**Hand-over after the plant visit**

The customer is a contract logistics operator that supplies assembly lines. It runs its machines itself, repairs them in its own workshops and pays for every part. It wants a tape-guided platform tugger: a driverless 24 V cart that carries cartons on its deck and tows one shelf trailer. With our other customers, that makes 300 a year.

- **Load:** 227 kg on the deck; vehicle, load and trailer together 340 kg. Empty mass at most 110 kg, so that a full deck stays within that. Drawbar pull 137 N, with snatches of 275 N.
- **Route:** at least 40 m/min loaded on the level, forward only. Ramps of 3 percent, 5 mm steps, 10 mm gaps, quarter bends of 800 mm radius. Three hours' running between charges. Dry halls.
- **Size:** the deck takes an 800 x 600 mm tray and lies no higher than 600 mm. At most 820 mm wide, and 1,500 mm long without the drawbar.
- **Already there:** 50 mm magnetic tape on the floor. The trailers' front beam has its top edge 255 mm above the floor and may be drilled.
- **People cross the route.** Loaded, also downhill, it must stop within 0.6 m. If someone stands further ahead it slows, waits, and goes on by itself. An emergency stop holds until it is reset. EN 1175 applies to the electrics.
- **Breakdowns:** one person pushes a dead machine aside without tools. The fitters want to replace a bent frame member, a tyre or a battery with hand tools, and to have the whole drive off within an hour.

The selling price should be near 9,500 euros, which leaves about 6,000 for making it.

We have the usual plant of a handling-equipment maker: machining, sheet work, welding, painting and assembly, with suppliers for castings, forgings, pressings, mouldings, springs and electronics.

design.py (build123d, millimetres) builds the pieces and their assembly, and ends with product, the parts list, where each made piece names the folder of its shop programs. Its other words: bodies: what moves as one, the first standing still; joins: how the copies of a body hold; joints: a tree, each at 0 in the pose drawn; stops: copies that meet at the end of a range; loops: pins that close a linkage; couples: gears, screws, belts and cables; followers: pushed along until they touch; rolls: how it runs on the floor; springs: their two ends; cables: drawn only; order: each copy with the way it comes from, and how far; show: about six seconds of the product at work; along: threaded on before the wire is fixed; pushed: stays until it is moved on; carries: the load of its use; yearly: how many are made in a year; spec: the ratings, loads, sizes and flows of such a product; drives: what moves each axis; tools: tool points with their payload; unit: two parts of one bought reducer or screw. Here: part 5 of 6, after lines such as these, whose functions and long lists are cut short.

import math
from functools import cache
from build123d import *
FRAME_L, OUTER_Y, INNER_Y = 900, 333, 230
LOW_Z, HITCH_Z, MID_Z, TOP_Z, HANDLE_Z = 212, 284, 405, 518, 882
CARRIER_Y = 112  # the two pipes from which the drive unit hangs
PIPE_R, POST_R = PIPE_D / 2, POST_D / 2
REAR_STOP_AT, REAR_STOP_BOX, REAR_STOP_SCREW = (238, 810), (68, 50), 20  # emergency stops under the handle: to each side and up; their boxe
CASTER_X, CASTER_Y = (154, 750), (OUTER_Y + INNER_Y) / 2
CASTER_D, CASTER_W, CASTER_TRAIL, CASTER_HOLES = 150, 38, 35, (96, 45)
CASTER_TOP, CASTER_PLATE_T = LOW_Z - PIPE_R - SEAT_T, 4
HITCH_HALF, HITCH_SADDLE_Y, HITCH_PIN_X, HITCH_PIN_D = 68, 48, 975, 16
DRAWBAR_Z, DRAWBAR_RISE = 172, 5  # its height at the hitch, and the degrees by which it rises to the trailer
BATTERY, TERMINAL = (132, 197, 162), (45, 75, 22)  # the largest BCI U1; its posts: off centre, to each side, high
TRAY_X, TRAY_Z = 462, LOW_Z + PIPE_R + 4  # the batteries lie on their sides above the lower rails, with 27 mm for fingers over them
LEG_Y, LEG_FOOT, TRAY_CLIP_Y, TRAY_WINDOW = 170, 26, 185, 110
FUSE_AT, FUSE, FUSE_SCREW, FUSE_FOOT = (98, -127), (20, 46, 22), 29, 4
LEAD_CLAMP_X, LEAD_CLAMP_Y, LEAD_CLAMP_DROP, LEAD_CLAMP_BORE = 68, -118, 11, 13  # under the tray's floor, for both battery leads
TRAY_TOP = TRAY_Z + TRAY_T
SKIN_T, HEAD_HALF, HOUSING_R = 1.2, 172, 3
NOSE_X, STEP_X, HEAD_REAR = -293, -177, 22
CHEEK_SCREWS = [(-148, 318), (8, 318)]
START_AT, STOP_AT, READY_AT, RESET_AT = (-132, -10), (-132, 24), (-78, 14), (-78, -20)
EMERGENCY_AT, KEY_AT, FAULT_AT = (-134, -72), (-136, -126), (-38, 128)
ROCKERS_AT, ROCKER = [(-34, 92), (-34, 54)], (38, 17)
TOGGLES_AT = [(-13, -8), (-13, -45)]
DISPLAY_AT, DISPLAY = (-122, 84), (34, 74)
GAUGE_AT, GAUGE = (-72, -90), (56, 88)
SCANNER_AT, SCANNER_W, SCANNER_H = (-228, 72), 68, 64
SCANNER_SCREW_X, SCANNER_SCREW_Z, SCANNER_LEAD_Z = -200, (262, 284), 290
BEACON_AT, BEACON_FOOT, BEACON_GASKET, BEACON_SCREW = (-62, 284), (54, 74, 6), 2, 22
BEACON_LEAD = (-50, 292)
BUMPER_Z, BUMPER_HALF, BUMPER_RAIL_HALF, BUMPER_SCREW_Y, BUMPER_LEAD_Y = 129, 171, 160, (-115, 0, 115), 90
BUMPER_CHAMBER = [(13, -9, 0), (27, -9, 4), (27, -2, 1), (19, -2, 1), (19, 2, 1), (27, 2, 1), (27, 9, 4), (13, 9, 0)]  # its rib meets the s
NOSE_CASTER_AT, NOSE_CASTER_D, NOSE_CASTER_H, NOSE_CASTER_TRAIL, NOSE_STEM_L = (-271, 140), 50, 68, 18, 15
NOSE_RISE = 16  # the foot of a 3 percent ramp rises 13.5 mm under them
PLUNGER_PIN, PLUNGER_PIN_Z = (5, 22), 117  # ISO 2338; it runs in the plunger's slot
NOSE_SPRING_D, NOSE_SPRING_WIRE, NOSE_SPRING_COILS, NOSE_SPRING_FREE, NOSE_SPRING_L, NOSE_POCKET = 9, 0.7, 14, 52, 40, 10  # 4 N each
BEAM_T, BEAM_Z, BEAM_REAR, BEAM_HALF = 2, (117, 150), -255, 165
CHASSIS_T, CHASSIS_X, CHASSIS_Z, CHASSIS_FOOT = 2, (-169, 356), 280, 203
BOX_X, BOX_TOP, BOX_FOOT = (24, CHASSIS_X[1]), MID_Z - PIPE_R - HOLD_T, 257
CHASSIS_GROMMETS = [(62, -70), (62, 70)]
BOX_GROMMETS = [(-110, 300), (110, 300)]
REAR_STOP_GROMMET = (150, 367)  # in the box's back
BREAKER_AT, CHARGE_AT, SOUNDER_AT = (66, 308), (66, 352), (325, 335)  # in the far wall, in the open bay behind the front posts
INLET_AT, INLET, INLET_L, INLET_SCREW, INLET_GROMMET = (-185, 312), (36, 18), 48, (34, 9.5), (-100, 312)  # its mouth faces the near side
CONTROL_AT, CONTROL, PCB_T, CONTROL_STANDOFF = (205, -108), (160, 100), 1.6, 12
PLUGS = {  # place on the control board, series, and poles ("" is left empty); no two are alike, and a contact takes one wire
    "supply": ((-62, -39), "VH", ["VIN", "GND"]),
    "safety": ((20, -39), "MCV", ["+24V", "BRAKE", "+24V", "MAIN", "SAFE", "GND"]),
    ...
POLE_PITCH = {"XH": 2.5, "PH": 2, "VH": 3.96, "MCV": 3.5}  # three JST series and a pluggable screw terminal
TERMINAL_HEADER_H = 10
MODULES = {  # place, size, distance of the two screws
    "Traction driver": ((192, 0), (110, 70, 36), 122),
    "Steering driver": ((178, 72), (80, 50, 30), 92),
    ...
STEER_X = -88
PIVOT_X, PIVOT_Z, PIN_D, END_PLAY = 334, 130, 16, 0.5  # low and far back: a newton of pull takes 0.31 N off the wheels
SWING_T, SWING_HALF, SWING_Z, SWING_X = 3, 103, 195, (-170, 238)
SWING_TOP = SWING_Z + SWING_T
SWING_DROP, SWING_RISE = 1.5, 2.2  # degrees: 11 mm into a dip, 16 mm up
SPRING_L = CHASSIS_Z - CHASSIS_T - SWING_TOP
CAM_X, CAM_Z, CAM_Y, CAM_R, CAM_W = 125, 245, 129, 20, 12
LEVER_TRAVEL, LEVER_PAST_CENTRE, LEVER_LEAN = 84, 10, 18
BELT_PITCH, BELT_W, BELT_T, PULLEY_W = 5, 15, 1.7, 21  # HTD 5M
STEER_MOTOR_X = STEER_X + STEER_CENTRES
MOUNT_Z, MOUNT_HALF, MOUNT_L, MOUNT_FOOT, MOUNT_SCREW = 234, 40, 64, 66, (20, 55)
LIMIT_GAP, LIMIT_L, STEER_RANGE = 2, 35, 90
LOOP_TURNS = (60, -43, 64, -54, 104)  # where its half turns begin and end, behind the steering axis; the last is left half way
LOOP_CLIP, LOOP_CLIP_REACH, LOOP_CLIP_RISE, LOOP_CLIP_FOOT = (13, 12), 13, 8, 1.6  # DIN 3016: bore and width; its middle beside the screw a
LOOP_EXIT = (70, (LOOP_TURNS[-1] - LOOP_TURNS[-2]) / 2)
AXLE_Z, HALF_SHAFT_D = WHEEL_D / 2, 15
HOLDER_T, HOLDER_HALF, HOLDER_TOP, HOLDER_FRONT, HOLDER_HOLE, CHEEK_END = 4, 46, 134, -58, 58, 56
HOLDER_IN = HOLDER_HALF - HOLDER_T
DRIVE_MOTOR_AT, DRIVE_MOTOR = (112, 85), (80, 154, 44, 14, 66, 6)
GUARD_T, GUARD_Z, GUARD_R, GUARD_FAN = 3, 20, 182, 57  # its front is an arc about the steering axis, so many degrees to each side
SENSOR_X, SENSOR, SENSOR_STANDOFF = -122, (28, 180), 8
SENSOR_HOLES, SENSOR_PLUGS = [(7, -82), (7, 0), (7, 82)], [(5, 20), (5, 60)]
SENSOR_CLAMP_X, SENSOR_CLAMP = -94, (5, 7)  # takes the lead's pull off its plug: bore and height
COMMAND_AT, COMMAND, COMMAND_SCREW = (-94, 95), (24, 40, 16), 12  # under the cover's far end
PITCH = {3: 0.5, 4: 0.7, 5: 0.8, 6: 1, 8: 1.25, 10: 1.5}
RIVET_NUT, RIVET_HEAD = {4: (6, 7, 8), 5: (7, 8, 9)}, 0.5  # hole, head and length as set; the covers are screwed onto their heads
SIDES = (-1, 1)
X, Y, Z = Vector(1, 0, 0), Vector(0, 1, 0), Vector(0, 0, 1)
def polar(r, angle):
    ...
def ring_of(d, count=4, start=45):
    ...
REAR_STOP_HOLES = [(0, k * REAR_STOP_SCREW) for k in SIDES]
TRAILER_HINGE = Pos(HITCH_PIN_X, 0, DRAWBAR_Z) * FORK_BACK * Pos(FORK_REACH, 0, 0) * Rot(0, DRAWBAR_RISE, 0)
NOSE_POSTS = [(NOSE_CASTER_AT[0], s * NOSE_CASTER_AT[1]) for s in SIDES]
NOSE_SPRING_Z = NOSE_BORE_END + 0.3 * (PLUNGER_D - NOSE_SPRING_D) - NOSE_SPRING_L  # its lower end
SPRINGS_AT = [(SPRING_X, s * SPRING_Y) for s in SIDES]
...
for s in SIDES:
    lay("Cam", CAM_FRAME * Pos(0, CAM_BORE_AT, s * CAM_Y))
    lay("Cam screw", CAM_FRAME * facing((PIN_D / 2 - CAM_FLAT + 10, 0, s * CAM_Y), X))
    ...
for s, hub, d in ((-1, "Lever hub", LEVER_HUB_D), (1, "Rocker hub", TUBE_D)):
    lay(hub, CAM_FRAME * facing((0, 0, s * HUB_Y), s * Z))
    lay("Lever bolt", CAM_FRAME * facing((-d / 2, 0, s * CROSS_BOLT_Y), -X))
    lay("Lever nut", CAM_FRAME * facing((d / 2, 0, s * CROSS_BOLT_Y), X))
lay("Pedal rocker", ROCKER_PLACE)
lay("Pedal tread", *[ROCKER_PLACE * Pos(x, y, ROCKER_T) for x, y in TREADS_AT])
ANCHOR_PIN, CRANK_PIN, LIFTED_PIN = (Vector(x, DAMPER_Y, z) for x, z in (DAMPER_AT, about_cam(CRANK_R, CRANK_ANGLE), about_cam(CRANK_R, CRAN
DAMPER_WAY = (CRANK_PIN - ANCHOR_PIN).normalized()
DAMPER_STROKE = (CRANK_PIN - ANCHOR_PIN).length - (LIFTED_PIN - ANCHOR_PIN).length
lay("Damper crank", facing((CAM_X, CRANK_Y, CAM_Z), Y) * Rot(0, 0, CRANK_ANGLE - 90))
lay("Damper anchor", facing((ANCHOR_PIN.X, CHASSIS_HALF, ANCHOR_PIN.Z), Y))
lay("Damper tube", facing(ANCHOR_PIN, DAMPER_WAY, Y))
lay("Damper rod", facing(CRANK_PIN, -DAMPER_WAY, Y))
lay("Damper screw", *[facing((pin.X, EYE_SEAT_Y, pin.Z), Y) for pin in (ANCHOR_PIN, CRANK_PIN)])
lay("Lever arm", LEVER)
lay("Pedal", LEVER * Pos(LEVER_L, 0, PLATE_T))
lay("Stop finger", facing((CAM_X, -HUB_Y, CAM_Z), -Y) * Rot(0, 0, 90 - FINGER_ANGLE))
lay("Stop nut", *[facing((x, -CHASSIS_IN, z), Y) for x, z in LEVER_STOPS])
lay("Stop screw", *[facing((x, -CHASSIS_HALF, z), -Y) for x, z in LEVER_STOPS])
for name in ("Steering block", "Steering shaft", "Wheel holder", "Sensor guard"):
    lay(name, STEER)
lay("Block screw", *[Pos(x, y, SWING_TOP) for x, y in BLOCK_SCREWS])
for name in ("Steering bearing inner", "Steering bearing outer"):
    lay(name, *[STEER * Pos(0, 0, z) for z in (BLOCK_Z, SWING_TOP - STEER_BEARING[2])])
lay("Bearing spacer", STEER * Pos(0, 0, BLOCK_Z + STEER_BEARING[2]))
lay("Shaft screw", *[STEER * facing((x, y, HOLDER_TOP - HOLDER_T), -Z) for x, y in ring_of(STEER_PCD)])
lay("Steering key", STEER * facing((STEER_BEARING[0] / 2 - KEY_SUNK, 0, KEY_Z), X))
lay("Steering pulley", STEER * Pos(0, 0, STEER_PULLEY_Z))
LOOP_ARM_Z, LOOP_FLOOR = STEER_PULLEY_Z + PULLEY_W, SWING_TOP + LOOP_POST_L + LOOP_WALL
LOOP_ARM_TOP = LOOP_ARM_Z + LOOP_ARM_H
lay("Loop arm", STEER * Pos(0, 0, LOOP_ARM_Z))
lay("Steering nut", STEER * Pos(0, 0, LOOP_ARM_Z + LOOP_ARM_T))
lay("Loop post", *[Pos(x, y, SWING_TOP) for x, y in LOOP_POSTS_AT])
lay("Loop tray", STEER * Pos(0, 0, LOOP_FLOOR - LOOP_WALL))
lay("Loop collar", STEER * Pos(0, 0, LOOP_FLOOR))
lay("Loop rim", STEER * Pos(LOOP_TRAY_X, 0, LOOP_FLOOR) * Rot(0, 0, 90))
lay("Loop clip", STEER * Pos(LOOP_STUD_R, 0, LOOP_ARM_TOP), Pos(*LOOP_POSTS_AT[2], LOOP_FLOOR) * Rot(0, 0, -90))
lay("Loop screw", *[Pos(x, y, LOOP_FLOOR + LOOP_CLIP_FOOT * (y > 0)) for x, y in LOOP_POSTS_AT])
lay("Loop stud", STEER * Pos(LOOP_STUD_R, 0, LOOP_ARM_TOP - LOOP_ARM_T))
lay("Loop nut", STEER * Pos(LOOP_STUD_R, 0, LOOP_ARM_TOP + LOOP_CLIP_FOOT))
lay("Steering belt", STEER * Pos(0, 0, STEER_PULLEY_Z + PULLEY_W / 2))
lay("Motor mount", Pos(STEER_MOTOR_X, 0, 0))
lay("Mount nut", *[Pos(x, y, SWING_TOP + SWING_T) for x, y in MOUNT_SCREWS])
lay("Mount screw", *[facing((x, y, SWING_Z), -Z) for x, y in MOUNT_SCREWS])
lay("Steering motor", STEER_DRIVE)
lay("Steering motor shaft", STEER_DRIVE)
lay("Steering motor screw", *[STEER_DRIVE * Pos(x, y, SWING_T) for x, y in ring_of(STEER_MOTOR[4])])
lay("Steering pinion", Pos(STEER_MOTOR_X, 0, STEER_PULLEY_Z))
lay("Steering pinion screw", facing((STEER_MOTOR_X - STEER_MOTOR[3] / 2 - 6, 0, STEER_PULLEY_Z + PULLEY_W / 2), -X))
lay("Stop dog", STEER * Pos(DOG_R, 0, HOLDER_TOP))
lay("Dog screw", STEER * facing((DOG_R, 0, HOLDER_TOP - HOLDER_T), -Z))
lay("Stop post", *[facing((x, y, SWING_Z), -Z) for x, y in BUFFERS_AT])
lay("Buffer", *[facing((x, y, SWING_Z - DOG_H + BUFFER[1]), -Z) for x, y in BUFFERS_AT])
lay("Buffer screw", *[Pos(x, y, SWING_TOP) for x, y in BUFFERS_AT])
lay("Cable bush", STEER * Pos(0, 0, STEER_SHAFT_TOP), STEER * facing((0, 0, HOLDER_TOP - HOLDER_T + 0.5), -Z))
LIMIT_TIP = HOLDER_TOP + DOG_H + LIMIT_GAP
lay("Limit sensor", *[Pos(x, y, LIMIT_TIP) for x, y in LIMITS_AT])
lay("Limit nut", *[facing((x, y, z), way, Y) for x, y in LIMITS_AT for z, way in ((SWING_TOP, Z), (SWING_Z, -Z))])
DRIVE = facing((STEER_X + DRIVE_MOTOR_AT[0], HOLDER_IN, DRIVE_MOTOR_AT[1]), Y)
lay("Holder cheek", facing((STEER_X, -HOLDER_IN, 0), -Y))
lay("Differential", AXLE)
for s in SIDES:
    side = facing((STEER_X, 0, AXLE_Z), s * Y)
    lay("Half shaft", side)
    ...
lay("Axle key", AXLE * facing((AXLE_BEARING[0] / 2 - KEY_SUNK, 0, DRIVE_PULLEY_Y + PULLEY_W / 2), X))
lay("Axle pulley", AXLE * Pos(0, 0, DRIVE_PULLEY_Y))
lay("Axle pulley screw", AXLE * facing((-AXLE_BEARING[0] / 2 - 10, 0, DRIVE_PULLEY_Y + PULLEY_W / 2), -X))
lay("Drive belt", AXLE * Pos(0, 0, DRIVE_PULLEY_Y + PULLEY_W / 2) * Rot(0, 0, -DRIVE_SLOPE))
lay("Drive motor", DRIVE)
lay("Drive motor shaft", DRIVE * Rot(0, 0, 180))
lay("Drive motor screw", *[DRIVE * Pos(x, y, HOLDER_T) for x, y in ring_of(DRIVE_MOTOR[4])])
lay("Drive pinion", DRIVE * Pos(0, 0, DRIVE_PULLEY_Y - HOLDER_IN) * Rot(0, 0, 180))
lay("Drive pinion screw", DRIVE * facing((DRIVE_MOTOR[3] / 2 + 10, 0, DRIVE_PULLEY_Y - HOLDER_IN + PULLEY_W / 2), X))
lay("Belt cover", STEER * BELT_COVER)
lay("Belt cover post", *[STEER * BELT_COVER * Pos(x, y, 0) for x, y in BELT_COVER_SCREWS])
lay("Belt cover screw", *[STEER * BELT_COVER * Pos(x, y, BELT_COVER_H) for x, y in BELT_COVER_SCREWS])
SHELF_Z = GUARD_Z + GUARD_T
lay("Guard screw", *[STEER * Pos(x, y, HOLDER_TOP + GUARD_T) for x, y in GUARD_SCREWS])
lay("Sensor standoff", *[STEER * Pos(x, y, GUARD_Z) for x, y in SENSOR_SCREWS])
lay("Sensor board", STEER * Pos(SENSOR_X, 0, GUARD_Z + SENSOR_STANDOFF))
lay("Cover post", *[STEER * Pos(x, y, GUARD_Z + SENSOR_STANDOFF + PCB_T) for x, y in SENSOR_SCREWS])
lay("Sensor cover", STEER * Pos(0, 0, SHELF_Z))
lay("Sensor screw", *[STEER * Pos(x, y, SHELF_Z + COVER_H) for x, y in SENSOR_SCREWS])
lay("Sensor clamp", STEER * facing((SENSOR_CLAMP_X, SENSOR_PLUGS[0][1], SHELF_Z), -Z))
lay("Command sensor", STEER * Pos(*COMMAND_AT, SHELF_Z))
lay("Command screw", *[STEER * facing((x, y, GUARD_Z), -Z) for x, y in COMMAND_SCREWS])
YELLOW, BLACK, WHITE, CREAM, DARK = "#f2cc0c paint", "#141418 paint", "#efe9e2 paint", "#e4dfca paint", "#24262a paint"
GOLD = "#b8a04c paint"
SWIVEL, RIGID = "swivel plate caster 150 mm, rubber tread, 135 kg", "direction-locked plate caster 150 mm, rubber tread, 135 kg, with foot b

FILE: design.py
NOSE_CASTER = "swivel stem caster 50 mm, M10, 40 kg"
SCANNER = "obstacle scanner 24 V 6 W, with two warning zones and a stop zone on two self-tested safety outputs"
BEACON = "LED flashing beacon on a wall foot, 24 V 2 W, frosted lens"
DRIVE_GEARMOTOR = "brushless gear motor 24 V 200 W, 3000 rpm, 15:1 planetary, Hall feedback, spring-applied brake 1 N m"
STEERING_GEARMOTOR = "brushless gear motor 24 V 20 W, 2000 rpm, 50:1 planetary, with encoder"
CAM_ROLLER = "stud-type cam roller KR 16, sealed and greased"
REAR_STOP = "emergency stop button in a surface-mounting box, 40 mm mushroom, 2 NC, 24 V 4 A"
CONTACTOR = "DC contactor 30 A with mirror contact, coil 24 V 3 W"
DAMPER = "oil damper 6/15 with eyes and a 40 N gas return, stroke 40, 155 long, free inward and 40 mm/s outward under 500 N"
DIFFERENTIAL = "limited-slip bevel differential gearbox 30 N m, with two 15 mm half shafts"


def made(folder, material, finish):
    return {"folder": folder, "material": material, "finish": finish}


def bought(what, finish, grams, **more):
    return {"bought": what, "finish": finish, "grams": grams, **more}


def thread(male, d, pitch, start, end):
    return {"male": male, "d": d, "pitch": pitch, "from": start, "to": end}


def rivet_nut(d, grams):
    return bought(f"steel rivet nut M{d} with a low head", "zinc steel", grams, threads=[thread(False, d, PITCH[d], (0, 0, -3), (0, 0, -RIVET_NUT[d][2]))])


def hex_post(d, length, grams):
    threads = [thread(True, d, PITCH[d], (0, 0, 0), (0, 0, -6)), thread(False, d, PITCH[d], (0, 0, length), (0, 0, length - 10))]
    return bought(f"brass hexagon spacer M{d} x {length}, male and female", "nickel", grams, threads=threads)


def motor_threads(sizes):
    return [thread(False, sizes[5], PITCH[sizes[5]], (x, y, 0), (x, y, -14)) for x, y in ring_of(sizes[4])]


def pulley_thread(teeth, bore):
    return [thread(False, 5, PITCH[5], (2.2 - pulley_r(teeth), 0, PULLEY_W / 2), (-bore / 2, 0, PULLEY_W / 2))]


def pairs(first, second, how):
    """Joins each copy of first to its own copy of second, or to the only one."""
    others = every(second)
    return [[copy, others[k % len(others)], how] for k, copy in enumerate(every(first))]


def screws(*names, travel=25):
    return [step for name in names for step in put(every(name), travel=travel)]


def group(name, *steps):
    return [{"group": name, "steps": sum(steps, [])}]


def hinge(name, on, moves, at, axis, **more):
    return {"name": name, "type": "hinge", "on": on, "moves": moves, "at": list(at), "axis": list(axis), **more}


HANDS = ("left", "right")  # as the vehicle runs; the left side faces -y
UP, DOWN = (0, 0, 1), (0, 0, -1)

bodies = {
    "frame": ["Deck-1"],
    "swing plate": every("Swing plate", "Pivot arm", "Pivot tube", "Pivot bush", "Steering block", "Block screw", "Steering bearing outer", "Steering belt", "Motor mount", "Mount nut", "Mount screw", "Steering motor", "Steering motor screw", "Stop post", "Buffer", "Buffer screw", "Limit sensor", "Limit nut", "Loop tray", "Loop collar", "Loop rim", "Loop post", "Loop screw") + ["Loop clip-2"],
    "steering rotor": every("Steering motor shaft", "Steering pinion", "Steering pinion screw"),
    "wheel holder": every(
        "Wheel holder", "Holder cheek", "Steering shaft", "Cable bush", "Shaft screw", "Steering bearing inner", "Bearing spacer", "Steering key", "Steering pulley", "Steering nut", "Stop dog", "Dog screw", "Bearing cartridge", "Axle bearing outer",
        "Cartridge screw", "Drive belt", "Belt cover", "Belt cover post", "Belt cover screw", "Drive motor", "Drive motor screw", "Sensor guard", "Guard screw", "Sensor standoff", "Sensor board", "Sensor cover", "Sensor screw", "Command sensor", "Command screw",
        "Cover post", "Sensor clamp", "Loop arm", "Loop stud", "Loop nut") + ["Loop clip-1"],
    "drive rotor": every("Drive motor shaft", "Drive pinion", "Drive pinion screw"),
    "axle": every("Differential", "Axle bearing inner", "Axle key", "Axle pulley", "Axle pulley screw"),
    "lever": every("Cam shaft", "Cam", "Cam screw", "Roller stud", "Roller nut", "Lever hub", "Lever arm", "Pedal", "Stop finger", "Rocker hub", "Pedal rocker", "Pedal tread", "Damper crank", "Lever bolt", "Lever nut") + ["Damper screw-2"],
    "damper tube": ["Damper tube-1"],
    "damper rod": ["Damper rod-1"],
    "drawbar": every("Drawbar eye", "End plate", "Drawbar tube", "Drawbar fork"),
    "trailer bracket": every("Trailer bracket", "Bracket ear", "Hinge bolt", "Hinge nut", "Trailer bolt", "Trailer nut"),
}

joints = [
    hinge("suspension", "frame", "swing plate", (PIVOT_X, 0, PIVOT_Z), Y, range=[-SWING_DROP, SWING_RISE]),
    hinge("steering", "swing plate", "wheel holder", (STEER_X, 0, SWING_Z), Z, range=[-STEER_RANGE, STEER_RANGE]),
    hinge("steering motor", "swing plate", "steering rotor", (STEER_MOTOR_X, 0, MOUNT_Z), Z),
    hinge("traction", "wheel holder", "axle", (STEER_X, 0, AXLE_Z), -Y),
    hinge("drive motor", "wheel holder", "drive rotor", DRIVE.position, -Y),
    hinge("foot lever", "frame", "lever", (CAM_X, 0, CAM_Z), Y, range=[0, LEVER_TRAVEL]),  # the damper's gas keeps it on the first stop; past centre the wheel springs keep it on the second
    hinge("damper eye", "frame", "damper tube", ANCHOR_PIN, Y, range=[-2, 3]),
    {"name": "damper stroke", "type": "slide", "on": "damper tube", "moves": "damper rod", "at": list(CRANK_PIN), "axis": list(-DAMPER_WAY), "range": [0, round(DAMPER_STROKE, 1)]},
    hinge("hitch", "frame", "drawbar", (HITCH_PIN_X, 0, DRAWBAR_Z), Z, range=[-60, 60], holds_by="load"),
    hinge("trailer hinge", "drawbar", "trailer bracket", TRAILER_HINGE.position, Y, range=[-30, 30], holds_by="load"),
]
wheels, nose_stops = [["traction", tyre] for tyre in every("Tyre")], []
springs = [{"copy": copy, "from": ["swing plate", [x, y, SWING_TOP]], "to": ["frame", [x, y, SWING_TOP + SPRING_L]]} for copy, (x, y) in zip(every("Wheel spring"), SPRINGS_AT)]
for n, (hand, s) in enumerate(zip(HANDS, SIDES), 1):
    (front_x, rear_x), y, (nose_x, nose_y) = CASTER_X, s * CASTER_Y, NOSE_POSTS[n - 1]
    bodies |= {
        f"{hand} drive wheel": [f"{name}-{n}" for name in ("Half shaft", "Wheel hub", "Tyre", "Wheel washer", "Wheel screw")],
        f"{hand} front fork": [f"Swivel caster fork-{n}"],
        f"{hand} front wheel": [f"Swivel caster centre-{n}", f"Swivel caster tyre-{n}"],
        f"{hand} rear wheel": [f"Rigid caster centre-{n}", f"Rigid caster tyre-{n}"],
        f"{hand} nose plunger": [f"Nose plunger-{n}", f"Nose caster stem-{n}"],
        f"{hand} nose fork": [f"Nose caster fork-{n}"],
        f"{hand} nose wheel": [f"Nose wheel-{n}"],
        f"{hand} cam roller": [f"Cam roller-{n}"],
    }
    joints += [
        hinge(f"{hand} half shaft", "axle", f"{hand} drive wheel", (STEER_X, s * HOLDER_IN, AXLE_Z), -Y),
        hinge(f"{hand} front swivel", "frame", f"{hand} front fork", (front_x, y, CASTER_TOP - 15), Z),
        hinge(f"{hand} front wheel", f"{hand} front fork", f"{hand} front wheel", (front_x + CASTER_TRAIL, y, CASTER_D / 2), -Y),
        hinge(f"{hand} rear wheel", "frame", f"{hand} rear wheel", (rear_x + CASTER_TRAIL, y, CASTER_D / 2), -Y),
        {"name": f"{hand} nose travel", "type": "slide", "on": "frame", "moves": f"{hand} nose plunger", "at": [nose_x, nose_y, PLUNGER_PIN_Z], "axis": list(Z), "range": [0, NOSE_RISE]},
        hinge(f"{hand} nose swivel", f"{hand} nose plunger", f"{hand} nose fork", (nose_x, nose_y, NOSE_CASTER_H - 10), Z),
        hinge(f"{hand} nose wheel", f"{hand} nose fork", f"{hand} nose wheel", (nose_x + NOSE_CASTER_TRAIL, nose_y, NOSE_CASTER_D / 2), -Y),
        hinge(f"{hand} cam roller", "lever", f"{hand} cam roller", places["Cam roller"][n - 1].position, Y),
    ]
    wheels += [[f"{hand} front wheel", f"Swivel caster tyre-{n}"], [f"{hand} rear wheel", f"Rigid caster tyre-{n}"], [f"{hand} nose wheel", f"Nose wheel-{n}"]]
    nose_stops += [
        {"joint": f"{hand} nose travel", "at": 0, "between": [f"Nose plunger-{n}", f"Plunger pin-{n}"]},
        {"joint": f"{hand} nose travel", "at": NOSE_RISE, "between": [f"Nose caster stem-{n}", f"Nose post-{n}"]},
    ]
    springs.append({"copy": f"Nose spring-{n}", "from": [f"{hand} nose plunger", [nose_x, nose_y, NOSE_SPRING_Z]], "to": ["frame", [nose_x, nose_y, NOSE_SPRING_Z + NOSE_SPRING_L]]})

joins = [
    *frame_joins,
    # TIG on the housing, the control box and the loop tray, MIG elsewhere
    *(join for pair in (
        ("Housing side", "Housing top"), ("Hold bar", "Control box"), ("Box front", "Control box"), ("Box back", "Control box"), ("Chassis end", "Chassis"), ("Cam boss", "Chassis"), ("Damper anchor", "Chassis"),
        ("Hitch lug", "Hitch plate"), ("Drawbar eye", "End plate"), ("End plate", "Drawbar tube"), ("Drawbar fork", "Drawbar tube"), ("Bracket ear", "Trailer bracket"),
        ("Pivot arm", "Swing plate"), ("Pivot arm", "Pivot tube"), ("Holder cheek", "Wheel holder"), ("Loop collar", "Loop tray"), ("Loop rim", "Loop tray"),
        ("Lever arm", "Lever hub"), ("Pedal", "Lever arm"), ("Stop finger", "Lever hub"), ("Pedal rocker", "Rocker hub"), ("Pedal tread", "Pedal rocker"), ("Damper crank", "Rocker hub")) for join in pairs(*pair, "weld")),
    *([spacer, seat, "weld"] for seat, two in spacers.items() for spacer in two),
    *(join for pair in (
        ("Panel nut", "Housing top"), ("Bracket nut", "Housing top"), ("Bumper nut", "Nose beam"), ("Stop nut", "Chassis"), ("Inlet nut", "Box back"),
        ("Lid nut", "Control box"), ("Module nut", "Chassis"), ("Mount nut", "Motor mount"), ("Buffer", "Stop post"), ("Cable bush", "Steering shaft"),
        ("Plunger pin", "Nose post"), ("Loop stud", "Loop arm"), ("Tray nut", "Battery tray"), ("Rod nut", "Battery tray"), ("Fuse nut", "Battery tray"),
        ("Control standoff", "Chassis"), ("Sensor standoff", "Sensor guard"), ("Pivot bush", "Pivot tube"), ("Cam bush", "Cam boss"),
        ("Steering bearing outer", "Steering block"), ("Axle bearing outer", "Bearing cartridge"), ("Axle bearing inner", "Differential")) for join in pairs(*pair, "press")),
    *(join for pair in (
        ("Chassis grommet", "Chassis"), ("Pivot clip", "Pivot pin"), ("Spring cotter", "Hitch pin"), ("Course display", "Panel"), ("Battery gauge", "Panel"),
        ("Rocker switch", "Panel")) for join in pairs(*pair, "snap")),
    *([grommet, wall, "snap"] for grommet, wall in zip(every("Box grommet"), ("Box front-1", "Box front-1", "Box back-1", "Box back-1"))),
    *([nut, f"Housing side-{k // len(CHEEK_SCREWS) + 1}", "press"] for k, nut in enumerate(every("Cheek nut"))),
    *([boot, f"Battery-{k // 2 + 1}", "press"] for k, boot in enumerate(every("Terminal boot"))),
    ["Battery plug-1", "Battery inlet-1", "press"],  # held by its sprung contacts
    ["Lead grommet-1", "Scanner bracket-1", "snap"],
    ["Lead grommet-2", "Bumper rail-1", "snap"],
    *pairs("Housing nut", "Chassis", "crimp"),
    *pairs("Box nut", "Chassis", "crimp"),
    *pairs("Tyre", "Wheel hub", "overmould"),
    *pairs("Lead clamp", "Battery tray", "glue"),
    ["Sensor clamp-1", "Sensor guard-1", "glue"],
    ["Bumper clamp-1", "Housing top-1", "glue"],
    *([clamp, "Chassis-1", "glue"] for clamp in every("Bumper clamp")[1:]),
    ["Ribbon switch-1", "Bumper rubber-1", "glue"],
    ["Bumper rubber-1", "Bumper rail-1", "glue"],  # the rail's slot holds it, and the glue only stops it creeping along
    ["Hitch pin-1", "Hitch lug-2", "rests"],
    *pairs("Battery", "Battery tray", "rests"),  # and is drawn down by the bar and its tie rods
    *([f"Carton-{k}", "Deck-1", "rests"] for k in (1, 2, 3, 4)),
    *([f"Carton-{k + 4}", f"Carton-{k}", "rests"] for k in (1, 2, 3, 4)),
    *(["Carton-9", f"Carton-{k}", "rests"] for k in (5, 6, 7, 8)),
]

# Set screws, and the screws in wheels, steered axle, stops and guide pins, are fitted with medium threadlocker.
order = [
    *steps_of_frame,
    *put(every("Post cap"), travel=14),
    *bring(every("Caster strap"), Z, 20),
    *screws("Caster bolt", travel=52),
    *(step for seat, two in spacers.items() for step in group(seat.lower(), put(seat), put(two)) + bring(f"@{seat.lower()}", -Z, 50)),
    *(step for n in (1, 2) for step in bring([f"Swivel caster {part}-{n}" for part in ("plate", "fork", "centre", "tyre")], -Z, 30) + bring([f"Rigid caster {part}-{n}" for part in ("frame", "centre", "tyre")], -Z, 30)),
    *screws("Caster nut", travel=14),
    *group("hitch", put("Hitch plate-1"), bring(every("Hitch lug"), X)),
    *bring("@hitch", X),
    *put(every("Hitch saddle"), -Z, 32),
    *screws("Hitch screw"),
    *put(every("Rear stop plate"), -Z),
    *put(every("Rear stop saddle"), -Z, 32),
    *screws("Rear stop screw"),
    *put(every("Rear stop", "Rear stop button")),
    *screws("Rear box screw"),
    # The steered axle
    *(step for n in (1, 2) for step in group(f"{HANDS[n - 1]} wheel", put(f"Wheel hub-{n}"), [{"put": [f"Tyre-{n}"], "in_place": "poured"}])),  # injection moulded over the hub
    *group("tape sensor", put("Sensor guard-1"), put(every("Sensor standoff"), -Z, 10), put("Command sensor-1", travel=20), screws("Command screw"), put("Sensor board-1", travel=20), put("Sensor clamp-1", -Z, 10), screws("Cover post"), put("Sensor cover-1", travel=120), screws("Sensor screw")),
    *group(
        "steered axle", put("Wheel holder-1"), put("Holder cheek-1"), put("Steering shaft-1"), screws("Shaft screw", "Cable bush", travel=14), put("Stop dog-1"), screws("Dog screw"),
        bring(every("Differential", "Half shaft"), Y, 160),
        *(put([f"Axle bearing inner-{n}", f"Axle bearing outer-{n}"], travel=70) for n in (1, 2)),
        put(every("Bearing cartridge"), travel=70), screws("Cartridge screw"),
        put("Axle key-1", travel=10), put("Axle pulley-1", travel=50), screws("Axle pulley screw", travel=40),
        bring(every("Drive motor", "Drive motor shaft"), -Y, 60), screws("Drive motor screw"), put("Drive pinion-1"), screws("Drive pinion screw"),
        [{"put": ["Drive belt-1"], "in_place": "wound"}], screws("Belt cover post"), put("Belt cover-1", travel=60), screws("Belt cover screw"),  # the endless belt goes on together with its pinion
        bring("@left wheel", -Y, 40), bring("@right wheel", Y, 40), screws("Wheel washer", "Wheel screw"),
        bring("@tape sensor", -X, 40), screws("Guard screw")),
    # The swing plate with the steering drive
    *group("steering drive", put("Motor mount-1"), screws("Mount nut", travel=10), bring(every("Steering motor", "Steering motor shaft"), Z, 40), screws("Steering motor screw"), put("Steering pinion-1", -Z), screws("Steering pinion screw")),
    *group(
        "steering block", put("Steering block-1"), bring(["Steering bearing inner-1", "Steering bearing outer-1"], -Z, 20), put("Bearing spacer-1"),
        bring(["Steering bearing inner-2", "Steering bearing outer-2"], Z, 20)),
    *group("loop tray", put("Loop tray-1"), put(every("Loop collar", "Loop rim"))),
    *group("loop arm", put("Loop arm-1"), put("Loop stud-1", -Z, 12)),
    *group(
        "suspension", put("Swing plate-1"), bring("Pivot arm-1", -Y, 20), bring("Pivot arm-2", Y, 20), put("Pivot tube-1", travel=280), put(every("Pivot bush"), travel=15), bring("@steering block", -Z, 20), screws("Block screw"),
        screws("Stop post", "Buffer screw", "Buffer"), put(every("Limit sensor")), screws("Limit nut"),
        put(every("Guide pin"), travel=20), screws("Guide washer", "Guide foot screw"), put(every("Wheel spring"), travel=85),
        bring("@steered axle", -Z, 100), put("Steering key-1", travel=10), put("Steering pulley-1"),
        bring("@steering drive", Z), screws("Mount screw"), [{"put": ["Steering belt-1"], "in_place": "wound"}],  # the endless belt is laid on before the mount is screwed down
        screws("Loop post"), bring("@loop tray", Z), bring("@loop arm", Z, 40), put("Steering nut-1", travel=15), put(every("Loop clip"), travel=20), screws("Loop screw", "Loop nut")),
    # Covers and controls
    *group(
        "control box", put("Control box-1"), bring("Box front-1", -X, 20), bring("Box back-1", X, 20), put(every("Hold bar")), screws("Inlet nut", "Lid nut", "Box grommet", travel=10),
        bring("Battery inlet-1", X, 20), screws("Inlet screw", travel=30), put(every("Main breaker", "Charge socket", "Sounder"), travel=45), screws("Wall nut", travel=45)),
    *(step for n in (1, 2) for step in group(f"{HANDS[n - 1]} nose leg", put(f"Nose post-{n}"), put(f"Nose spring-{n}", -Z, 125), put(f"Nose plunger-{n}", -Z, 105), put(f"Plunger pin-{n}", travel=25))),
    *group("scanner bracket", put("Scanner bracket-1"), put("Lead grommet-1", travel=10)),
    *group("bumper rail", put("Bumper rail-1"), put("Lead grommet-2", travel=10)),
    *group("bumper", put("Bumper rubber-1"), put("Ribbon switch-1", travel=340)),
    *group(
        "housing", put("Housing top-1"), bring("Housing side-1", -Y, 20), bring("Housing side-2", Y, 20), screws("Cheek nut", "Panel nut", "Bracket nut", travel=10),
        group("nose beam", put("Nose beam-1"), screws("Bumper nut", travel=10)), bring("@nose beam", -Z, 40), bring("@bumper rail", -X, 20), screws("Bumper screw", travel=4), bring("@bumper", -Y, 335), put("Bumper clamp-1", -Z, 10),
        *(bring(f"@{hand} nose leg", -Z, 130) for hand in HANDS), screws("Post screw"), *(bring([f"Nose caster stem-{n}", f"Nose caster fork-{n}", f"Nose wheel-{n}"], -Z, 20) for n in (1, 2)),
        bring("Cheek-1", -Y, 20), bring("Cheek-2", Y, 20), screws("Cheek screw"), bring("@scanner bracket", -X, 20), screws("Bracket screw"),
        bring(every("Scanner", "Scanner window", "Scanner lid"), Z, 70), screws("Scanner screw"), put(every("Beacon", "Beacon lens", "Beacon gasket"), travel=20), screws("Beacon screw")),
    *group(
        "panel", put("Panel-1"), put(every(*BUTTONS, "Fault lamp", "Course display", "Battery gauge", "Rocker switch"), travel=45), put("Emergency stop-1", travel=50), put(every("Toggle switch"), -Z, 20),
        screws("Button nut", "Lamp nut", "Toggle nut", travel=45)),
    *group(
        "chassis", put("Chassis-1"), put("Chassis end-1", travel=20), put(every("Cam boss"), -Z, 15), put("Damper anchor-1", travel=10),
        screws("Box nut", "Housing nut", "Module nut", "Stop nut", "Cam bush", "Chassis grommet", travel=15), put(every("Control standoff"), -Z, 15), put(every("Bumper clamp")[1:], -Z, 10)),
    *(step for n in (1, 2) for step in group(f"{HANDS[n - 1]} cam", put(f"Cam-{n}"), put([f"Roller stud-{n}", f"Cam roller-{n}"], travel=20), put(f"Roller nut-{n}", travel=10))),
    *group(
        "drive unit", bring("@suspension", Z), bring("@chassis", Z, 180), put("Pivot pin-1", travel=360), put(every("Pivot clip"), -X, 20), screws("Guide top screw"),
        bring("@left cam", -Z, 80), bring("@right cam", -Z, 80), put("Cam shaft-1", -Z, 390), screws("Cam screw"), screws("Stop screw"),
        put("Control board-1"), screws("Control screw"), put(every(*MODULES)), screws("Module screw"), bring("@control box", Z, 110), screws("Box screw"),
        bring("@housing", -X, 300), screws("Housing screw"), bring("@panel", Z, 50), screws("Panel screw")),
    # The unit into the cart
    *bring("@drive unit", -Z, 260),
    *put(every("Hold plate"), -Z, 32),
    *screws("Hold screw", travel=45),
    {"put": ["Box lid-1"], "path": [[0, 0, 3], [0, 520, 0]]},
    *screws("Lid screw", travel=12),
    *group("foot lever", put("Lever hub-1"), put("Stop finger-1", -Z, 15), put("Lever arm-1", travel=15), put("Pedal-1", travel=15)),
    {"put": ["@foot lever"], "path": [[0, -LEVER_SOCKET, 0], [0, 0, 5], [0, -160, 0]]},
    *group("pedal", put("Rocker hub-1"), put("Damper crank-1", X, 20), put("Pedal rocker-1", travel=15), put(every("Pedal tread"), travel=15)),
    *bring("@pedal", Y, 200),
    *bring(every("Damper tube", "Damper rod"), Z, 50),
    *screws("Damper screw", travel=22),
    *screws("Lever bolt", travel=40),
    *screws("Lever nut", travel=12),
    *steps_of_tray_pipes,
    *put(every("Pipe cap"), travel=14),
    *group("tray", put("Battery tray-1"), screws("Tray nut", "Rod nut", "Fuse nut", travel=10), put("Battery fuse-1", travel=10), screws("Fuse screw"), put(every("Lead clamp"), -Z, 10)),
    {"put": ["@tray"], "path": [[0, 0, 3], [170, 0, 0], [0, 0, -130]]},
    *put(every("Tray clip"), -Z, 32),
    *screws("Tray screw", travel=40),
    *(step for copy, s in zip(every("Battery"), SIDES) for step in bring(copy, s * Y, 380)),
    *put(every("Tie rod"), travel=15),
    {"put": ["Battery bar-1"], "path": [[0, 0, 18], [0, -600, 0]]},
    *screws("Tie nut", travel=16),
    *screws("Terminal boot"),
    *put("Battery plug-1", travel=22),
    *put(every("Board clip"), -Z, 40),
    *put(every("Side board")),
    *screws("Board screw", "Board nut", travel=40),
    {"put": ["Deck-1"], "path": [[0, 0, 20], [-80, 0, 0], [0, 0, 400]]},
    *put(every("Deck clip"), -Z, 40),
    *screws("Deck washer", "Deck screw", travel=45),
    *group("trailer bracket", put("Trailer bracket-1"), put(every("Bracket ear"), -X), screws("Trailer bolt", "Trailer nut")),
    *group("drawbar", put("Drawbar tube-1"), put("End plate-1", -Z), bring("Drawbar eye-1", way_of("End plate-1", -Z)), put("Drawbar fork-1", X), bring("@trailer bracket", X), put("Hinge bolt-1", travel=90), screws("Hinge nut")),
    *bring("@drawbar", X),
    *put("Hitch pin-1", travel=65),
    *put("Spring cotter-1", X, 32),
    *(step for tier in (slice(4), slice(4, 8), slice(8, 9)) for step in put(every("Carton")[tier], travel=150)),
]


def lead(d, finish, *points):
    """A cable through points (body, x, y, z) or (body, x, y, z, direction); without a direction it heads from the point before to the next."""
    spots = [Vector(p[1:4]) for p in points]
    ways = [Vector(p[4]) if len(p) > 4 else spots[min(k + 1, len(spots) - 1)] - spots[max(k - 1, 0)] for k, p in enumerate(points)]
    return {"d": d, "finish": finish, "through": [[p[0], [round(v, 1) for v in at], [round(v, 2) for v in way.normalized()]] for p, at, way in zip(points, spots, ways)]}


def twin(d, start, *points, ends):
    """The two wires of a part: from its terminals on both sides of start, side by side through the points, each to its own end."""

    def beside(point, before, gap):
        body, *at = point[:4]
        way = Vector(point[4]) if len(point) > 4 else Vector(at) - Vector(before[1:4])
        side = Z.cross(way).normalized() if abs(way.normalized().Z) < 0.9 else Y
        return body, *(Vector(at) + side * gap), *point[4:]

    return [
        lead(d, finish, beside(start, start, s * 2.5), *(beside(point, before, s * 0.6 * d) for before, point in zip((start, *points), points)), end)
        for s, finish, end in zip(SIDES, ("red plastic", "black plastic"), ends)]


def terminal(name, along, way=DOWN):
    (x, y), size, _ = MODULES[name]
    return "frame", x + along, y, CHASSIS_Z + size[2], way


def socket(name, *poles):
    """The place on the control board of those poles of a plug, or of all that are wired."""
    (x, y), series, nets = PLUGS[name]
    numbers = poles or [k for k, net in enumerate(nets) if net]
    along = (sum(numbers) / len(numbers) - (len(nets) - 1) / 2) * POLE_PITCH[series]
    return "frame", CONTROL_AT[0] + x + along, CONTROL_AT[1] + y, CONTROL_Z + PCB_T + (TERMINAL_HEADER_H if series == "MCV" else 0), DOWN


def both_poles(name, pair=0):
    return [socket(name, 2 * pair + k) for k in (0, 1)]


def jumper(d, finish, start, end, over=358):
    """An arch inside the control box, from one terminal to another."""
    return lead(d, finish, start, ("frame", (start[1] + end[1]) / 2, (start[2] + end[2]) / 2, over, (end[1] - start[1], end[2] - start[2], 0)), end)


def through_chassis(s, dx, dy):
    x, y = CHASSIS_GROMMETS[s > 0]
    return [("frame", x + dx - 18, y + dy, CHASSIS_Z - 15, X), ("frame", x + dx, y + dy, CHASSIS_Z + 3, UP)]


def through_box(s, dy, dz):
    y, z = BOX_GROMMETS[s > 0]
    return [("frame", BOX_X[0] - 8, y + dy, z + dz, X), ("frame", BOX_X[0] + 8, y + dy, z + dz, X)]


def from_panel(s, k, at, deep):
    """From the back of a switch or lamp, under its neighbours and through the box's wall; k is its place in the grommet."""
    toward = (Vector(BOX_X[0] - 8, BOX_GROMMETS[s > 0][0], 0) - Vector(*at, 0)).normalized()
    low = ("frame", at[0] + 10 * toward.X, at[1] + 10 * toward.Y, PANEL_FACE - deep - (8 if deep > 30 else 12), toward)
    return [("frame", *at, PANEL_FACE - deep, DOWN), low, *through_box(s, *polar(7, 45 * k))]


def panel_leads(s, k, at, deep, plug, pair=None):
    run = [*from_panel(s, k, at, deep), *([("frame", 105, 60, 366, (1, -2, 0)), ("frame", 132, -50, 340)] if s > 0 else [("frame", 116, -105, 330)])]
    return [lead(2.6, GREY, *run, socket(plug))] if pair is None else twin(1.3, *run, ends=both_poles(plug, pair))

def service_loop(off_axis, dz):
    """Up the steering shaft to the turning clip, down into the tray, round it to the fixed clip, and up through the far grommet. dz: over the middle of the two laced leads."""
    r, top, lying = LOOP_TURNS[0], LOOP_ARM_TOP + LOOP_CLIP_RISE + dz, LOOP_FLOOR + LOOP_CLIP[0] / 2 + dz
    bend = (r**2 - LOOP_ARCH**2) / (2 * r)
    heading = math.degrees(math.atan2(bend, LOOP_ARCH))

    def on_circle(body, centre, radius, angle, z, fall=0):
        x, y = polar(1, angle)
        return body, STEER_X + centre + radius * x, radius * y, z, (y, -x, -fall)

    def in_tray(body, angle, z=lying, fall=0):
        start, end = LOOP_TURNS[angle // 180:][:2]
        return on_circle(body, (start + end) / 2, abs(start - end) / 2, -angle, z, fall)

    (x, y), (grommet_x, grommet_y) = polar(off_axis, heading), CHASSIS_GROMMETS[1]
    return [
        *(("wheel holder", STEER_X + x, y, z, UP) for z in (HOLDER_TOP - HOLDER_T, top - LOOP_ARCH + off_axis)),
        *(on_circle("wheel holder", r - bend, bend, angle, top) for angle in (90 + heading, 65, 0)),
        in_tray("wheel holder", 75, (top + lying) / 2, 0.3), in_tray("wheel holder", 165), *(in_tray("swing plate", angle) for angle in range(270, 631, 90)),
        *(("swing plate", STEER_X + LOOP_EXIT[0] + along, LOOP_EXIT[1], LOOP_FLOOR + LOOP_CLIP_RISE + dz, X) for along in (-6, 30)),
        *(("frame", grommet_x - dz, grommet_y, z, UP) for z in (CHASSIS_Z - 4, CHASSIS_Z + 3))]


def limit_lead(s):
    """Under the loop's tray, and up through the grommet on its side."""
    (x, y), (grommet_x, grommet_y), under = LIMITS_AT[s > 0], CHASSIS_GROMMETS[s > 0], LIMIT_TIP + LIMIT_L + 12
    return lead(
        4, GREY, ("swing plate", x, y, LIMIT_TIP + LIMIT_L, UP), ("swing plate", x + 12, y, under, X), ("swing plate", grommet_x - 45, y - 3 * s, under, X),
        *(("frame", grommet_x - 1, grommet_y - 5.3 * s, z, UP) for z in (CHASSIS_Z - 12, CHASSIS_Z + 3)),
        *([("frame", 112, 20, 352, (1, -3, 0))] if s > 0 else []), ("frame", 138, -62, 330 + 3 * s), socket(f"{HANDS[s > 0]} limit"))


def under_tray(k):
    """A battery lead's way through the clamps beneath the tray and up to the plug, with slack to pull that out; it stays clear of the batteries' way out."""
    dz = -4 * k
    clamped = [("frame", TRAY_X + x, LEAD_CLAMP_Y + 3.1 * k, TRAY_Z - LEAD_CLAMP_DROP, -X) for x in (LEAD_CLAMP_X + 30, LEAD_CLAMP_X, -LEAD_CLAMP_X - 6)]
    return [
        *clamped, ("frame", INLET_X - 3 * k, 10 - LEG_Y, LOW_Z + 4 + dz, -Y), ("frame", INLET_X, -210 - dz, 246 + dz / 4),
        ("frame", INLET_X, -246 + 2 * dz, 284 - dz, UP), ("frame", INLET_X, INLET_AT[0] - PLUG_L, INLET_AT[1] - 2 * dz, Y)]


def from_inlet(k):
    y, z = INLET_GROMMET
    return [("frame", INLET_X, INLET_AT[0] + INLET_L, z + 8 * k, Y), ("frame", INLET_X, y - 21, z + 5 * k, Y), ("frame", BOX_X[1] - 6, y + 1, z + 3 * k, -X)]


def rear_stop_lead(s):
    """Down its rear post, through the deck's notch, then tied along the rear mid pipe and the far carrier pipe to the box's back."""
    inside, beside, dz, (hole_y, hole_z) = FRAME_L - 26, CARRIER_Y + 21, 3 * s, REAR_STOP_GROMMET
    return lead(
        4, "yellow plastic", ("frame", FRAME_L - PIPE_R + REAR_STOP_BOX[1] / 2, s * REAR_STOP_AT[0], REAR_STOP_AT[1] - REAR_STOP_BOX[0] / 2, DOWN),
        ("frame", FRAME_L - 17, s * (OUTER_Y - 17), 690, DOWN), *(("frame", inside, s * (OUTER_Y - 26), z, DOWN) for z in (550, 490)),
        *(("frame", inside, y, 434 + dz, -s * Y) for y in (250 * s, 150 + 60 * s)), ("frame", 825, 150, 430 + dz, -X),
        *(("frame", x, beside, MID_Z + dz, -X) for x in (760, 412)), *(("frame", BOX_X[1] + along, hole_y, hole_z + dz, -X) for along in (6, -8)),
        ("frame", 290, 162, 358 + dz, -X), ("frame", 195, 162, 354 + dz, -X), terminal("Edge relay", 4 * s))


def from_post(y):
    return [("frame", POST_X + reach, y, POST_Z, X) for reach in (0, 12)]


PANEL_PARTS = {  # by side: place, depth behind the panel, plug, and its pair of poles there
    -1: [(KEY_AT, 40, "key", 0), (GAUGE_AT, 20, "left panel", 0), (START_AT, 36, "left panel", 1), (TOGGLES_AT[0], 11.5, "left panel", 2), (TOGGLES_AT[1], 11.5, "left panel", 3)],
    1: [(STOP_AT, 36, "right panel", 2), (READY_AT, 36, "right panel", 0), (DISPLAY_AT, 22, "display"), (ROCKERS_AT[0], 20, "right panel", 3), (ROCKERS_AT[1], 20, "right panel", 4), (FAULT_AT, 26, "right panel", 1)],
}
RED, DARK_LEAD, GREY = "red rubber", "black rubber", "grey plastic"
POST_X, POST_Z = TRAY_X + BATTERY[2] / 2 + TERMINAL[2], TRAY_TOP + BATTERY[0] / 2 + TERMINAL[0]
INNER_POST_Y, OUTER_POST_Y = BATTERY_Y - TERMINAL[1], BATTERY_Y + TERMINAL[1]
FUSE_X, FUSE_Y, FUSE_TOP = TRAY_X + FUSE_AT[0], FUSE_AT[1], TRAY_TOP + FUSE[2]
BREAKER_BACK, CHARGE_BACK = HEAD_HALF - 40, HEAD_HALF - 30
SENSOR_LEAD_X, SENSOR_LEAD_Z = STEER_X + SENSOR_X + SENSOR_PLUGS[0][0], GUARD_Z + SENSOR_STANDOFF + PCB_T + 3
(_, SENSOR_LEAD_Y), (_, COMMAND_LEAD_Y) = SENSOR_PLUGS
LOOP_ARCH = 26.5  # from the steering axis to where the leads lie level; the motor's bends over with three diameters
# Rails and what they feed
#   24 V, 15 A: two batteries in series, 30 A fuse, plug and inlet, main breaker (4 mm2). Neither pole is tied to the frame, as EN 1175 asks of battery trucks.
#   Charging, 8 A: socket, breaker, batteries (1.5 mm2); the charger's plug bridges the third contact, which stops the drive.
#   24 V motor rail, 13 A: breaker, two contactors in series, traction driver (drive motor 10 A, 20 A peak, with Hall leads) and steering driver (steering motor 1.3 A, with encoder).
#     The first contactor charges the drivers through the resistor that bridges the second; the controller closes the second half a second later.
#   24 V control rail, 1.6 A, by the board's 2 A fuse and the key switch: both relays, contactor coils, scanner, limit switches, lamps, beacon, sounder, and the brake (0.4 A, in the drive motor's cable).
#     It rises to 29.4 V on charge; all on it is ordered for 30 V, and a 33 V suppressor on the board takes the surges.
#   5 V, 0.5 A from the board's 9 to 72 V converter: controller, course display, tape sensor and command sensor.
#   Stop circuit, latching: each channel of the safety relay is fed by one of the scanner's two safety outputs, through one contact of each of the three emergency stops and one of the edge relay, which opens if the bumper is pressed or its 8k2 loop is cut.
#     The scanner's stop zone spans the vehicle's 738 mm and reaches 0.7 m ahead: from 0.82 m/s, 340 kg run 0.13 m until the brake bites and 0.29 m on it, and the bumper stands 0.1 m before the scanner.
#     The relay's three contacts drop the two coils and the brake's supply. The yellow button resets it through both mirror contacts, so a welded contactor prevents a restart.
#   Warning zones, not latching: the scanner's other four cores go on from the relay's terminals to the control board. At 2 m the vehicle slows, at 1.2 m it stops under control, and it drives on when the way is clear.
#     The board reads the brake's switched wire back, and does not start if its transistor has failed.
# Leads end in plugs that pass the grommets and the steering shaft, or in ferrules at screw terminals; the tape sensor's lead goes through the shaft before the motor's.
cables = [
    lead(6, RED, *from_post(-INNER_POST_Y), ("frame", POST_X + 36, 0, POST_Z, Y), *[(*point[:4], -X) for point in from_post(INNER_POST_Y)[::-1]]),
    lead(6, RED, *from_post(-OUTER_POST_Y), ("frame", POST_X + 36, -168, POST_Z - 26, DOWN), ("frame", FUSE_X + 20, FUSE_Y - 26, FUSE_TOP + 34), ("frame", FUSE_X, FUSE_Y - 15, FUSE_TOP, DOWN)),
    lead(6, RED, ("frame", FUSE_X, FUSE_Y + 15, FUSE_TOP, UP), ("frame", FUSE_X + 21, FUSE_Y + 17, FUSE_TOP + 21, X), ("frame", FUSE_X + 42, FUSE_Y + 12, FUSE_TOP - 4, DOWN), *under_tray(-1)),
    lead(6, DARK_LEAD, *from_post(OUTER_POST_Y), ("frame", POST_X + 44, 140, POST_Z - 14, (0, -1, -0.5)), ("frame", POST_X + 40, -62, LOW_Z + 16, (0, -1, -0.3)), *under_tray(1)),
    lead(5, RED, *from_inlet(-1), ("frame", 300, -62, 345), ("frame", 190, 34, 372), ("frame", 92, 100, 326), ("frame", BREAKER_AT[0] + 5, BREAKER_BACK, BREAKER_AT[1] + 3, Y)),
    lead(5, DARK_LEAD, *from_inlet(1), ("frame", 305, -70, 352), ("frame", 250, -16, 352), terminal("Traction driver", 36)),
    lead(5, RED, ("frame", BREAKER_AT[0] + 4, BREAKER_BACK, BREAKER_AT[1] - 4, -Y), ("frame", 96, 104, 316), ("frame", 205, 72, 362, X), terminal("Contactor", -13)),
    jumper(5, RED, terminal("Contactor", -2, UP), terminal("Second contactor", -2), 350),
    jumper(5, RED, terminal("Second contactor", 6, UP), terminal("Traction driver", 46), 366),
    *(jumper(2, RED, terminal("Precharge resistor", k, UP), terminal("Second contactor", along), over) for k, along, over in ((7, -14, 340), (-7, -9, 346))),
    jumper(5, DARK_LEAD, terminal("Traction driver", 26, UP), terminal("Steering driver", 30), 346),
    jumper(5, RED, terminal("Traction driver", 16, UP), terminal("Steering driver", 18), 346),
    lead(3, RED, ("frame", CHARGE_AT[0] - 4, CHARGE_BACK, CHARGE_AT[1] - 3, -Y), ("frame", CHARGE_AT[0] - 4, BREAKER_BACK - 16, 330, DOWN), ("frame", BREAKER_AT[0] - 4, BREAKER_BACK, BREAKER_AT[1] + 4, Y)),
    lead(3, DARK_LEAD, ("frame", CHARGE_AT[0] + 4, CHARGE_BACK, CHARGE_AT[1] - 3, -Y), ("frame", 140, 60, 360), terminal("Traction driver", -1)),
    *twin(1.3, ("frame", CHARGE_AT[0], CHARGE_BACK, CHARGE_AT[1] + 4, -Y), ("frame", 130, 70, 374), ("frame", 245, -125, 345), ends=both_poles("inhibit")),
    lead(2.6, RED, ("frame", BREAKER_AT[0] - 4, BREAKER_BACK, BREAKER_AT[1] - 4, -Y), ("frame", 92, 84, 330), ("frame", 114, 0, 352, -Y), ("frame", 130, -125, 340), socket("supply", 0)),
    jumper(2.6, DARK_LEAD, terminal("Traction driver", 6, UP), socket("supply", 1), 350),
    jumper(4, GREY, terminal("Safety relay", 23, UP), terminal("Contactor", 13), 374),
    jumper(4, GREY, terminal("Safety relay", 30, UP), terminal("Second contactor", 14), 362),
    jumper(5, GREY, terminal("Safety relay", 16, UP), socket("safety"), 372),
    jumper(4, GREY, terminal("Edge relay", 14, UP), terminal("Safety relay", -32), 364),
    jumper(4, GREY, terminal("Traction driver", -8, UP), socket("traction"), 342),
    jumper(4, GREY, terminal("Steering driver", 5, UP), socket("steering")),
    jumper(4, GREY, terminal("Safety relay", 2, UP), socket("scanner"), 370),
    jumper(3, GREY, terminal("Safety relay", 9, UP), terminal("Traction driver", -22), 366),
    *twin(1.5, ("frame", SOUNDER_AT[0], HEAD_HALF - 36, SOUNDER_AT[1], -Y), ("frame", 318, 20, 352), ("frame", 262, -125, 340), ends=both_poles("sounder")),
    lead(6, DARK_LEAD, ("swing plate", STEER_MOTOR_X + 28, 0, 345, X), ("frame", 135, 45, 345), terminal("Steering driver", -25)),
    lead(
        8, DARK_LEAD, ("wheel holder", STEER_X + DRIVE_MOTOR_AT[0] - 33, 0, 106, -X), ("wheel holder", STEER_X + 29, 0, 104, -X), *service_loop(2.5, -2.5),
        ("frame", 100, 45, 335, (1, -1, 0.4)), terminal("Traction driver", -40)),
    lead(
        5, GREY, ("wheel holder", SENSOR_LEAD_X, SENSOR_LEAD_Y, SENSOR_LEAD_Z, X), *[("wheel holder", STEER_X + SENSOR_CLAMP_X + along, SENSOR_LEAD_Y, SHELF_Z + SENSOR_CLAMP[1], X) for along in (-5, 5)],
        ("wheel holder", STEER_X - 60, 15, 58, (0.4, -0.2, 1)), ("wheel holder", STEER_X - 26, 0, 108, X), *service_loop(-4, 4), ("frame", 84, 52, 346, (1, -1, 0.7)), ("frame", 120, 4, 356, (0.2, -1, -0.5)), socket("tape sensor")),
    lead(
        3, GREY, *[("wheel holder", SENSOR_LEAD_X + reach, COMMAND_LEAD_Y, SENSOR_LEAD_Z, X) for reach in (0, 9)],
        ("wheel holder", STEER_X + COMMAND_AT[0], COMMAND_AT[1] - COMMAND[1] / 2, SENSOR_LEAD_Z, Y)),
    *(limit_lead(s) for s in SIDES),
    *(rear_stop_lead(s) for s in SIDES),
    *twin(
        1.5, ("frame", NOSE_X - BUMPER_CHAMBER[0][0], BUMPER_LEAD_Y, BUMPER_Z, X), ("frame", BEAM_REAR - 10, BUMPER_LEAD_Y, BUMPER_Z, X), ("frame", -240, 112, 170),
        *[("frame", x + along, y, z - SENSOR_CLAMP[1], X) for x, y, z in BUMPER_CLAMPS for along in (-5, 5)],
        *through_chassis(1, -1, 5.2), ("frame", 100, 104, 345), ("frame", 128, 132, 360), ends=[terminal("Edge relay", along) for along in (-16, -10)]),
    lead(6, DARK_LEAD, ("frame", SCANNER_AT[0] + SCANNER_W / 2, SCANNER_AT[1], SCANNER_LEAD_Z, X), ("frame", STEP_X + 20, SCANNER_AT[1], SCANNER_LEAD_Z, X), *through_box(1, 0, 0), ("frame", 100, 112, 342), ("frame", 205, 120, 376, (1, 0.4, 0)), terminal("Safety relay", -5)),
    *twin(1.5, ("frame", STEP_X - BEACON_GASKET, *BEACON_LEAD, X), ("frame", -110, BEACON_LEAD[0], BEACON_LEAD[1], X), *through_box(-1, 0, 2.2), ("frame", 150, -140, 328), ends=both_poles("beacon")),
    lead(4, "yellow plastic", ("frame", EMERGENCY_AT[0] + 10, EMERGENCY_AT[1], 293, X), *through_box(-1, 0, -1.6), ("frame", 130, -60, 368), ("frame", 228, 95, 374), terminal("Safety relay", -12)),
    *twin(1.3, *from_panel(-1, 5, RESET_AT, 36), ("frame", 126, -56, 364), ("frame", 216, 100, 372), ends=[terminal("Safety relay", along) for along in (-25, -19)]),
    *(wire for s, parts in PANEL_PARTS.items() for k, part in enumerate(parts) for wire in panel_leads(s, k, *part)),
]

product = {
    "name": "Tape-guided platform tugger",
    "yearly": 300,
    "pieces": {
        "Corner post": made("corner_post", "mild steel S235", YELLOW),
        "Inner post": made("inner_post", "mild steel S235", YELLOW),
        "Rear post": made("rear_post", "mild steel S235", YELLOW),
        "Post link": made("post_link", "mild steel S235", YELLOW),
        "Long pipe": made("long_pipe", "mild steel S235", YELLOW),
        "Lower rail": made("lower_rail", "mild steel S235", YELLOW),
        "Cross pipe": made("cross_pipe", "mild steel S235", YELLOW),
        "Bay pipe": made("bay_pipe", "mild steel S235", YELLOW),
        "Strut": made("strut", "mild steel S235", YELLOW),
        "Tray pipe": made("tray_pipe", "mild steel S235", YELLOW),
        "Post tee": made("post_tee", "steel DC01", BLACK),
        "Tapped post tee": made("tapped_post_tee", "steel DC01", BLACK),
        "Pipe tee": made("pipe_tee", "steel DC01", BLACK),
        "Tapped pipe tee": made("tapped_pipe_tee", "steel DC01", BLACK),
        "Flared tee": made("flared_tee", "steel DC01", BLACK),
        "Tapped flared tee": made("tapped_flared_tee", "steel DC01", BLACK),
        "Corner outer": made("corner_outer", "steel DC01", BLACK),
        "Corner inner": made("corner_inner", "steel DC01", BLACK),
        "Foot corner outer": made("foot_corner_outer", "steel DC01", BLACK),
        "Foot corner inner": made("foot_corner_inner", "steel DC01", BLACK),
        "Cross half": made("cross_half", "steel DC01", BLACK),
        "Tapped cross half": made("tapped_cross_half", "steel DC01", BLACK),
        "Cross spacer": made("cross_spacer", "mild steel S235", "blackened steel"),
        "Tee bolt": {"bought": "ISO7380 M6x35", "finish": "blackened steel"},
        "Cross bolt": {"bought": "ISO7380 M6x25", "finish": "blackened steel"},
        "Corner bolt": {"bought": "ISO7380 M6x35", "finish": "blackened steel"},
        "Foot bolt": {"bought": "ISO7380 M6x50", "finish": "blackened steel"},
        "Post cap": made("post_cap", "TPE", "black plastic"),
        "Pipe cap": made("pipe_cap", "TPE", "black plastic"),
        "Caster strap": made("caster_strap", "structural steel S355", "zinc steel"),
        "Strap spacer": made("strap_spacer", "mild steel S235", "zinc steel"),
        "Caster seat": made("caster_seat", "mild steel S235", "zinc steel"),
        "Caster bolt": {"bought": "ISO7380 M8x50", "finish": "zinc steel"},
        "Caster nut": {"bought": "ISO4032 M8"},
        "Swivel caster plate": bought(SWIVEL, "zinc steel", 380),
        "Swivel caster fork": bought(SWIVEL, "zinc steel", 520),
        "Swivel caster centre": bought(SWIVEL, "#7f8c8f plastic", 300),
        "Swivel caster tyre": bought(SWIVEL, "black rubber", 280, material="rubber"),
        "Rigid caster frame": bought(RIGID, "zinc steel", 1000),
        "Rigid caster centre": bought(RIGID, "#7f8c8f plastic", 300),
        "Rigid caster tyre": bought(RIGID, "black rubber", 280, material="rubber"),
        "Deck": made("deck", "plywood", "#26262b paint"),
        "Deck clip": made("deck_clip", "steel DC01", "zinc steel"),
        "Deck washer": {"bought": "ISO7089 M3"},
        "Deck screw": {"bought": "TAPPING 2.9x13"},
        "Side board": made("side_board", "HDPE", "#f0d010 plastic"),
        "Board clip": made("clip", "steel DC01", "zinc steel"),
        "Board screw": {"bought": "ISO7380 M4x16", "finish": "brass"},
        "Board nut": {"bought": "ISO10511 M4"},
        "Carton": bought("carton 297 x 256 x 143, packed", "#b5835a paint", 6000, material="card", prop=True),
        "Hitch plate": made("hitch_plate", "mild steel S235", GOLD),
        "Hitch lug": made("hitch_lug", "mild steel S235", GOLD),
        "Hitch saddle": made("saddle", "steel DC01", "zinc steel"),
        "Hitch screw": {"bought": "ISO4762 M6x10"},
        "Rear stop plate": made("rear_stop_plate", "mild steel S235", BLACK),
        "Rear stop saddle": made("saddle", "steel DC01", "zinc steel"),
        "Rear stop screw": {"bought": "ISO4762 M6x8"},
        "Rear stop": bought(REAR_STOP, "#f0e040 plastic", 120, threads=[thread(False, 4, 0.7, (x, y, 0), (x, y, 10)) for x, y in REAR_STOP_HOLES]),
        "Rear stop button": bought(REAR_STOP, "#a01428 plastic", 30),
        "Rear box screw": {"bought": "ISO7380 M4x12"},
        "Hitch pin": made("hitch_pin", "steel C45", "zinc steel"),
        "Spring cotter": bought("R-clip (spring cotter) DIN 11024, 3 mm", "zinc steel", 8, material="spring steel", flexible=True),
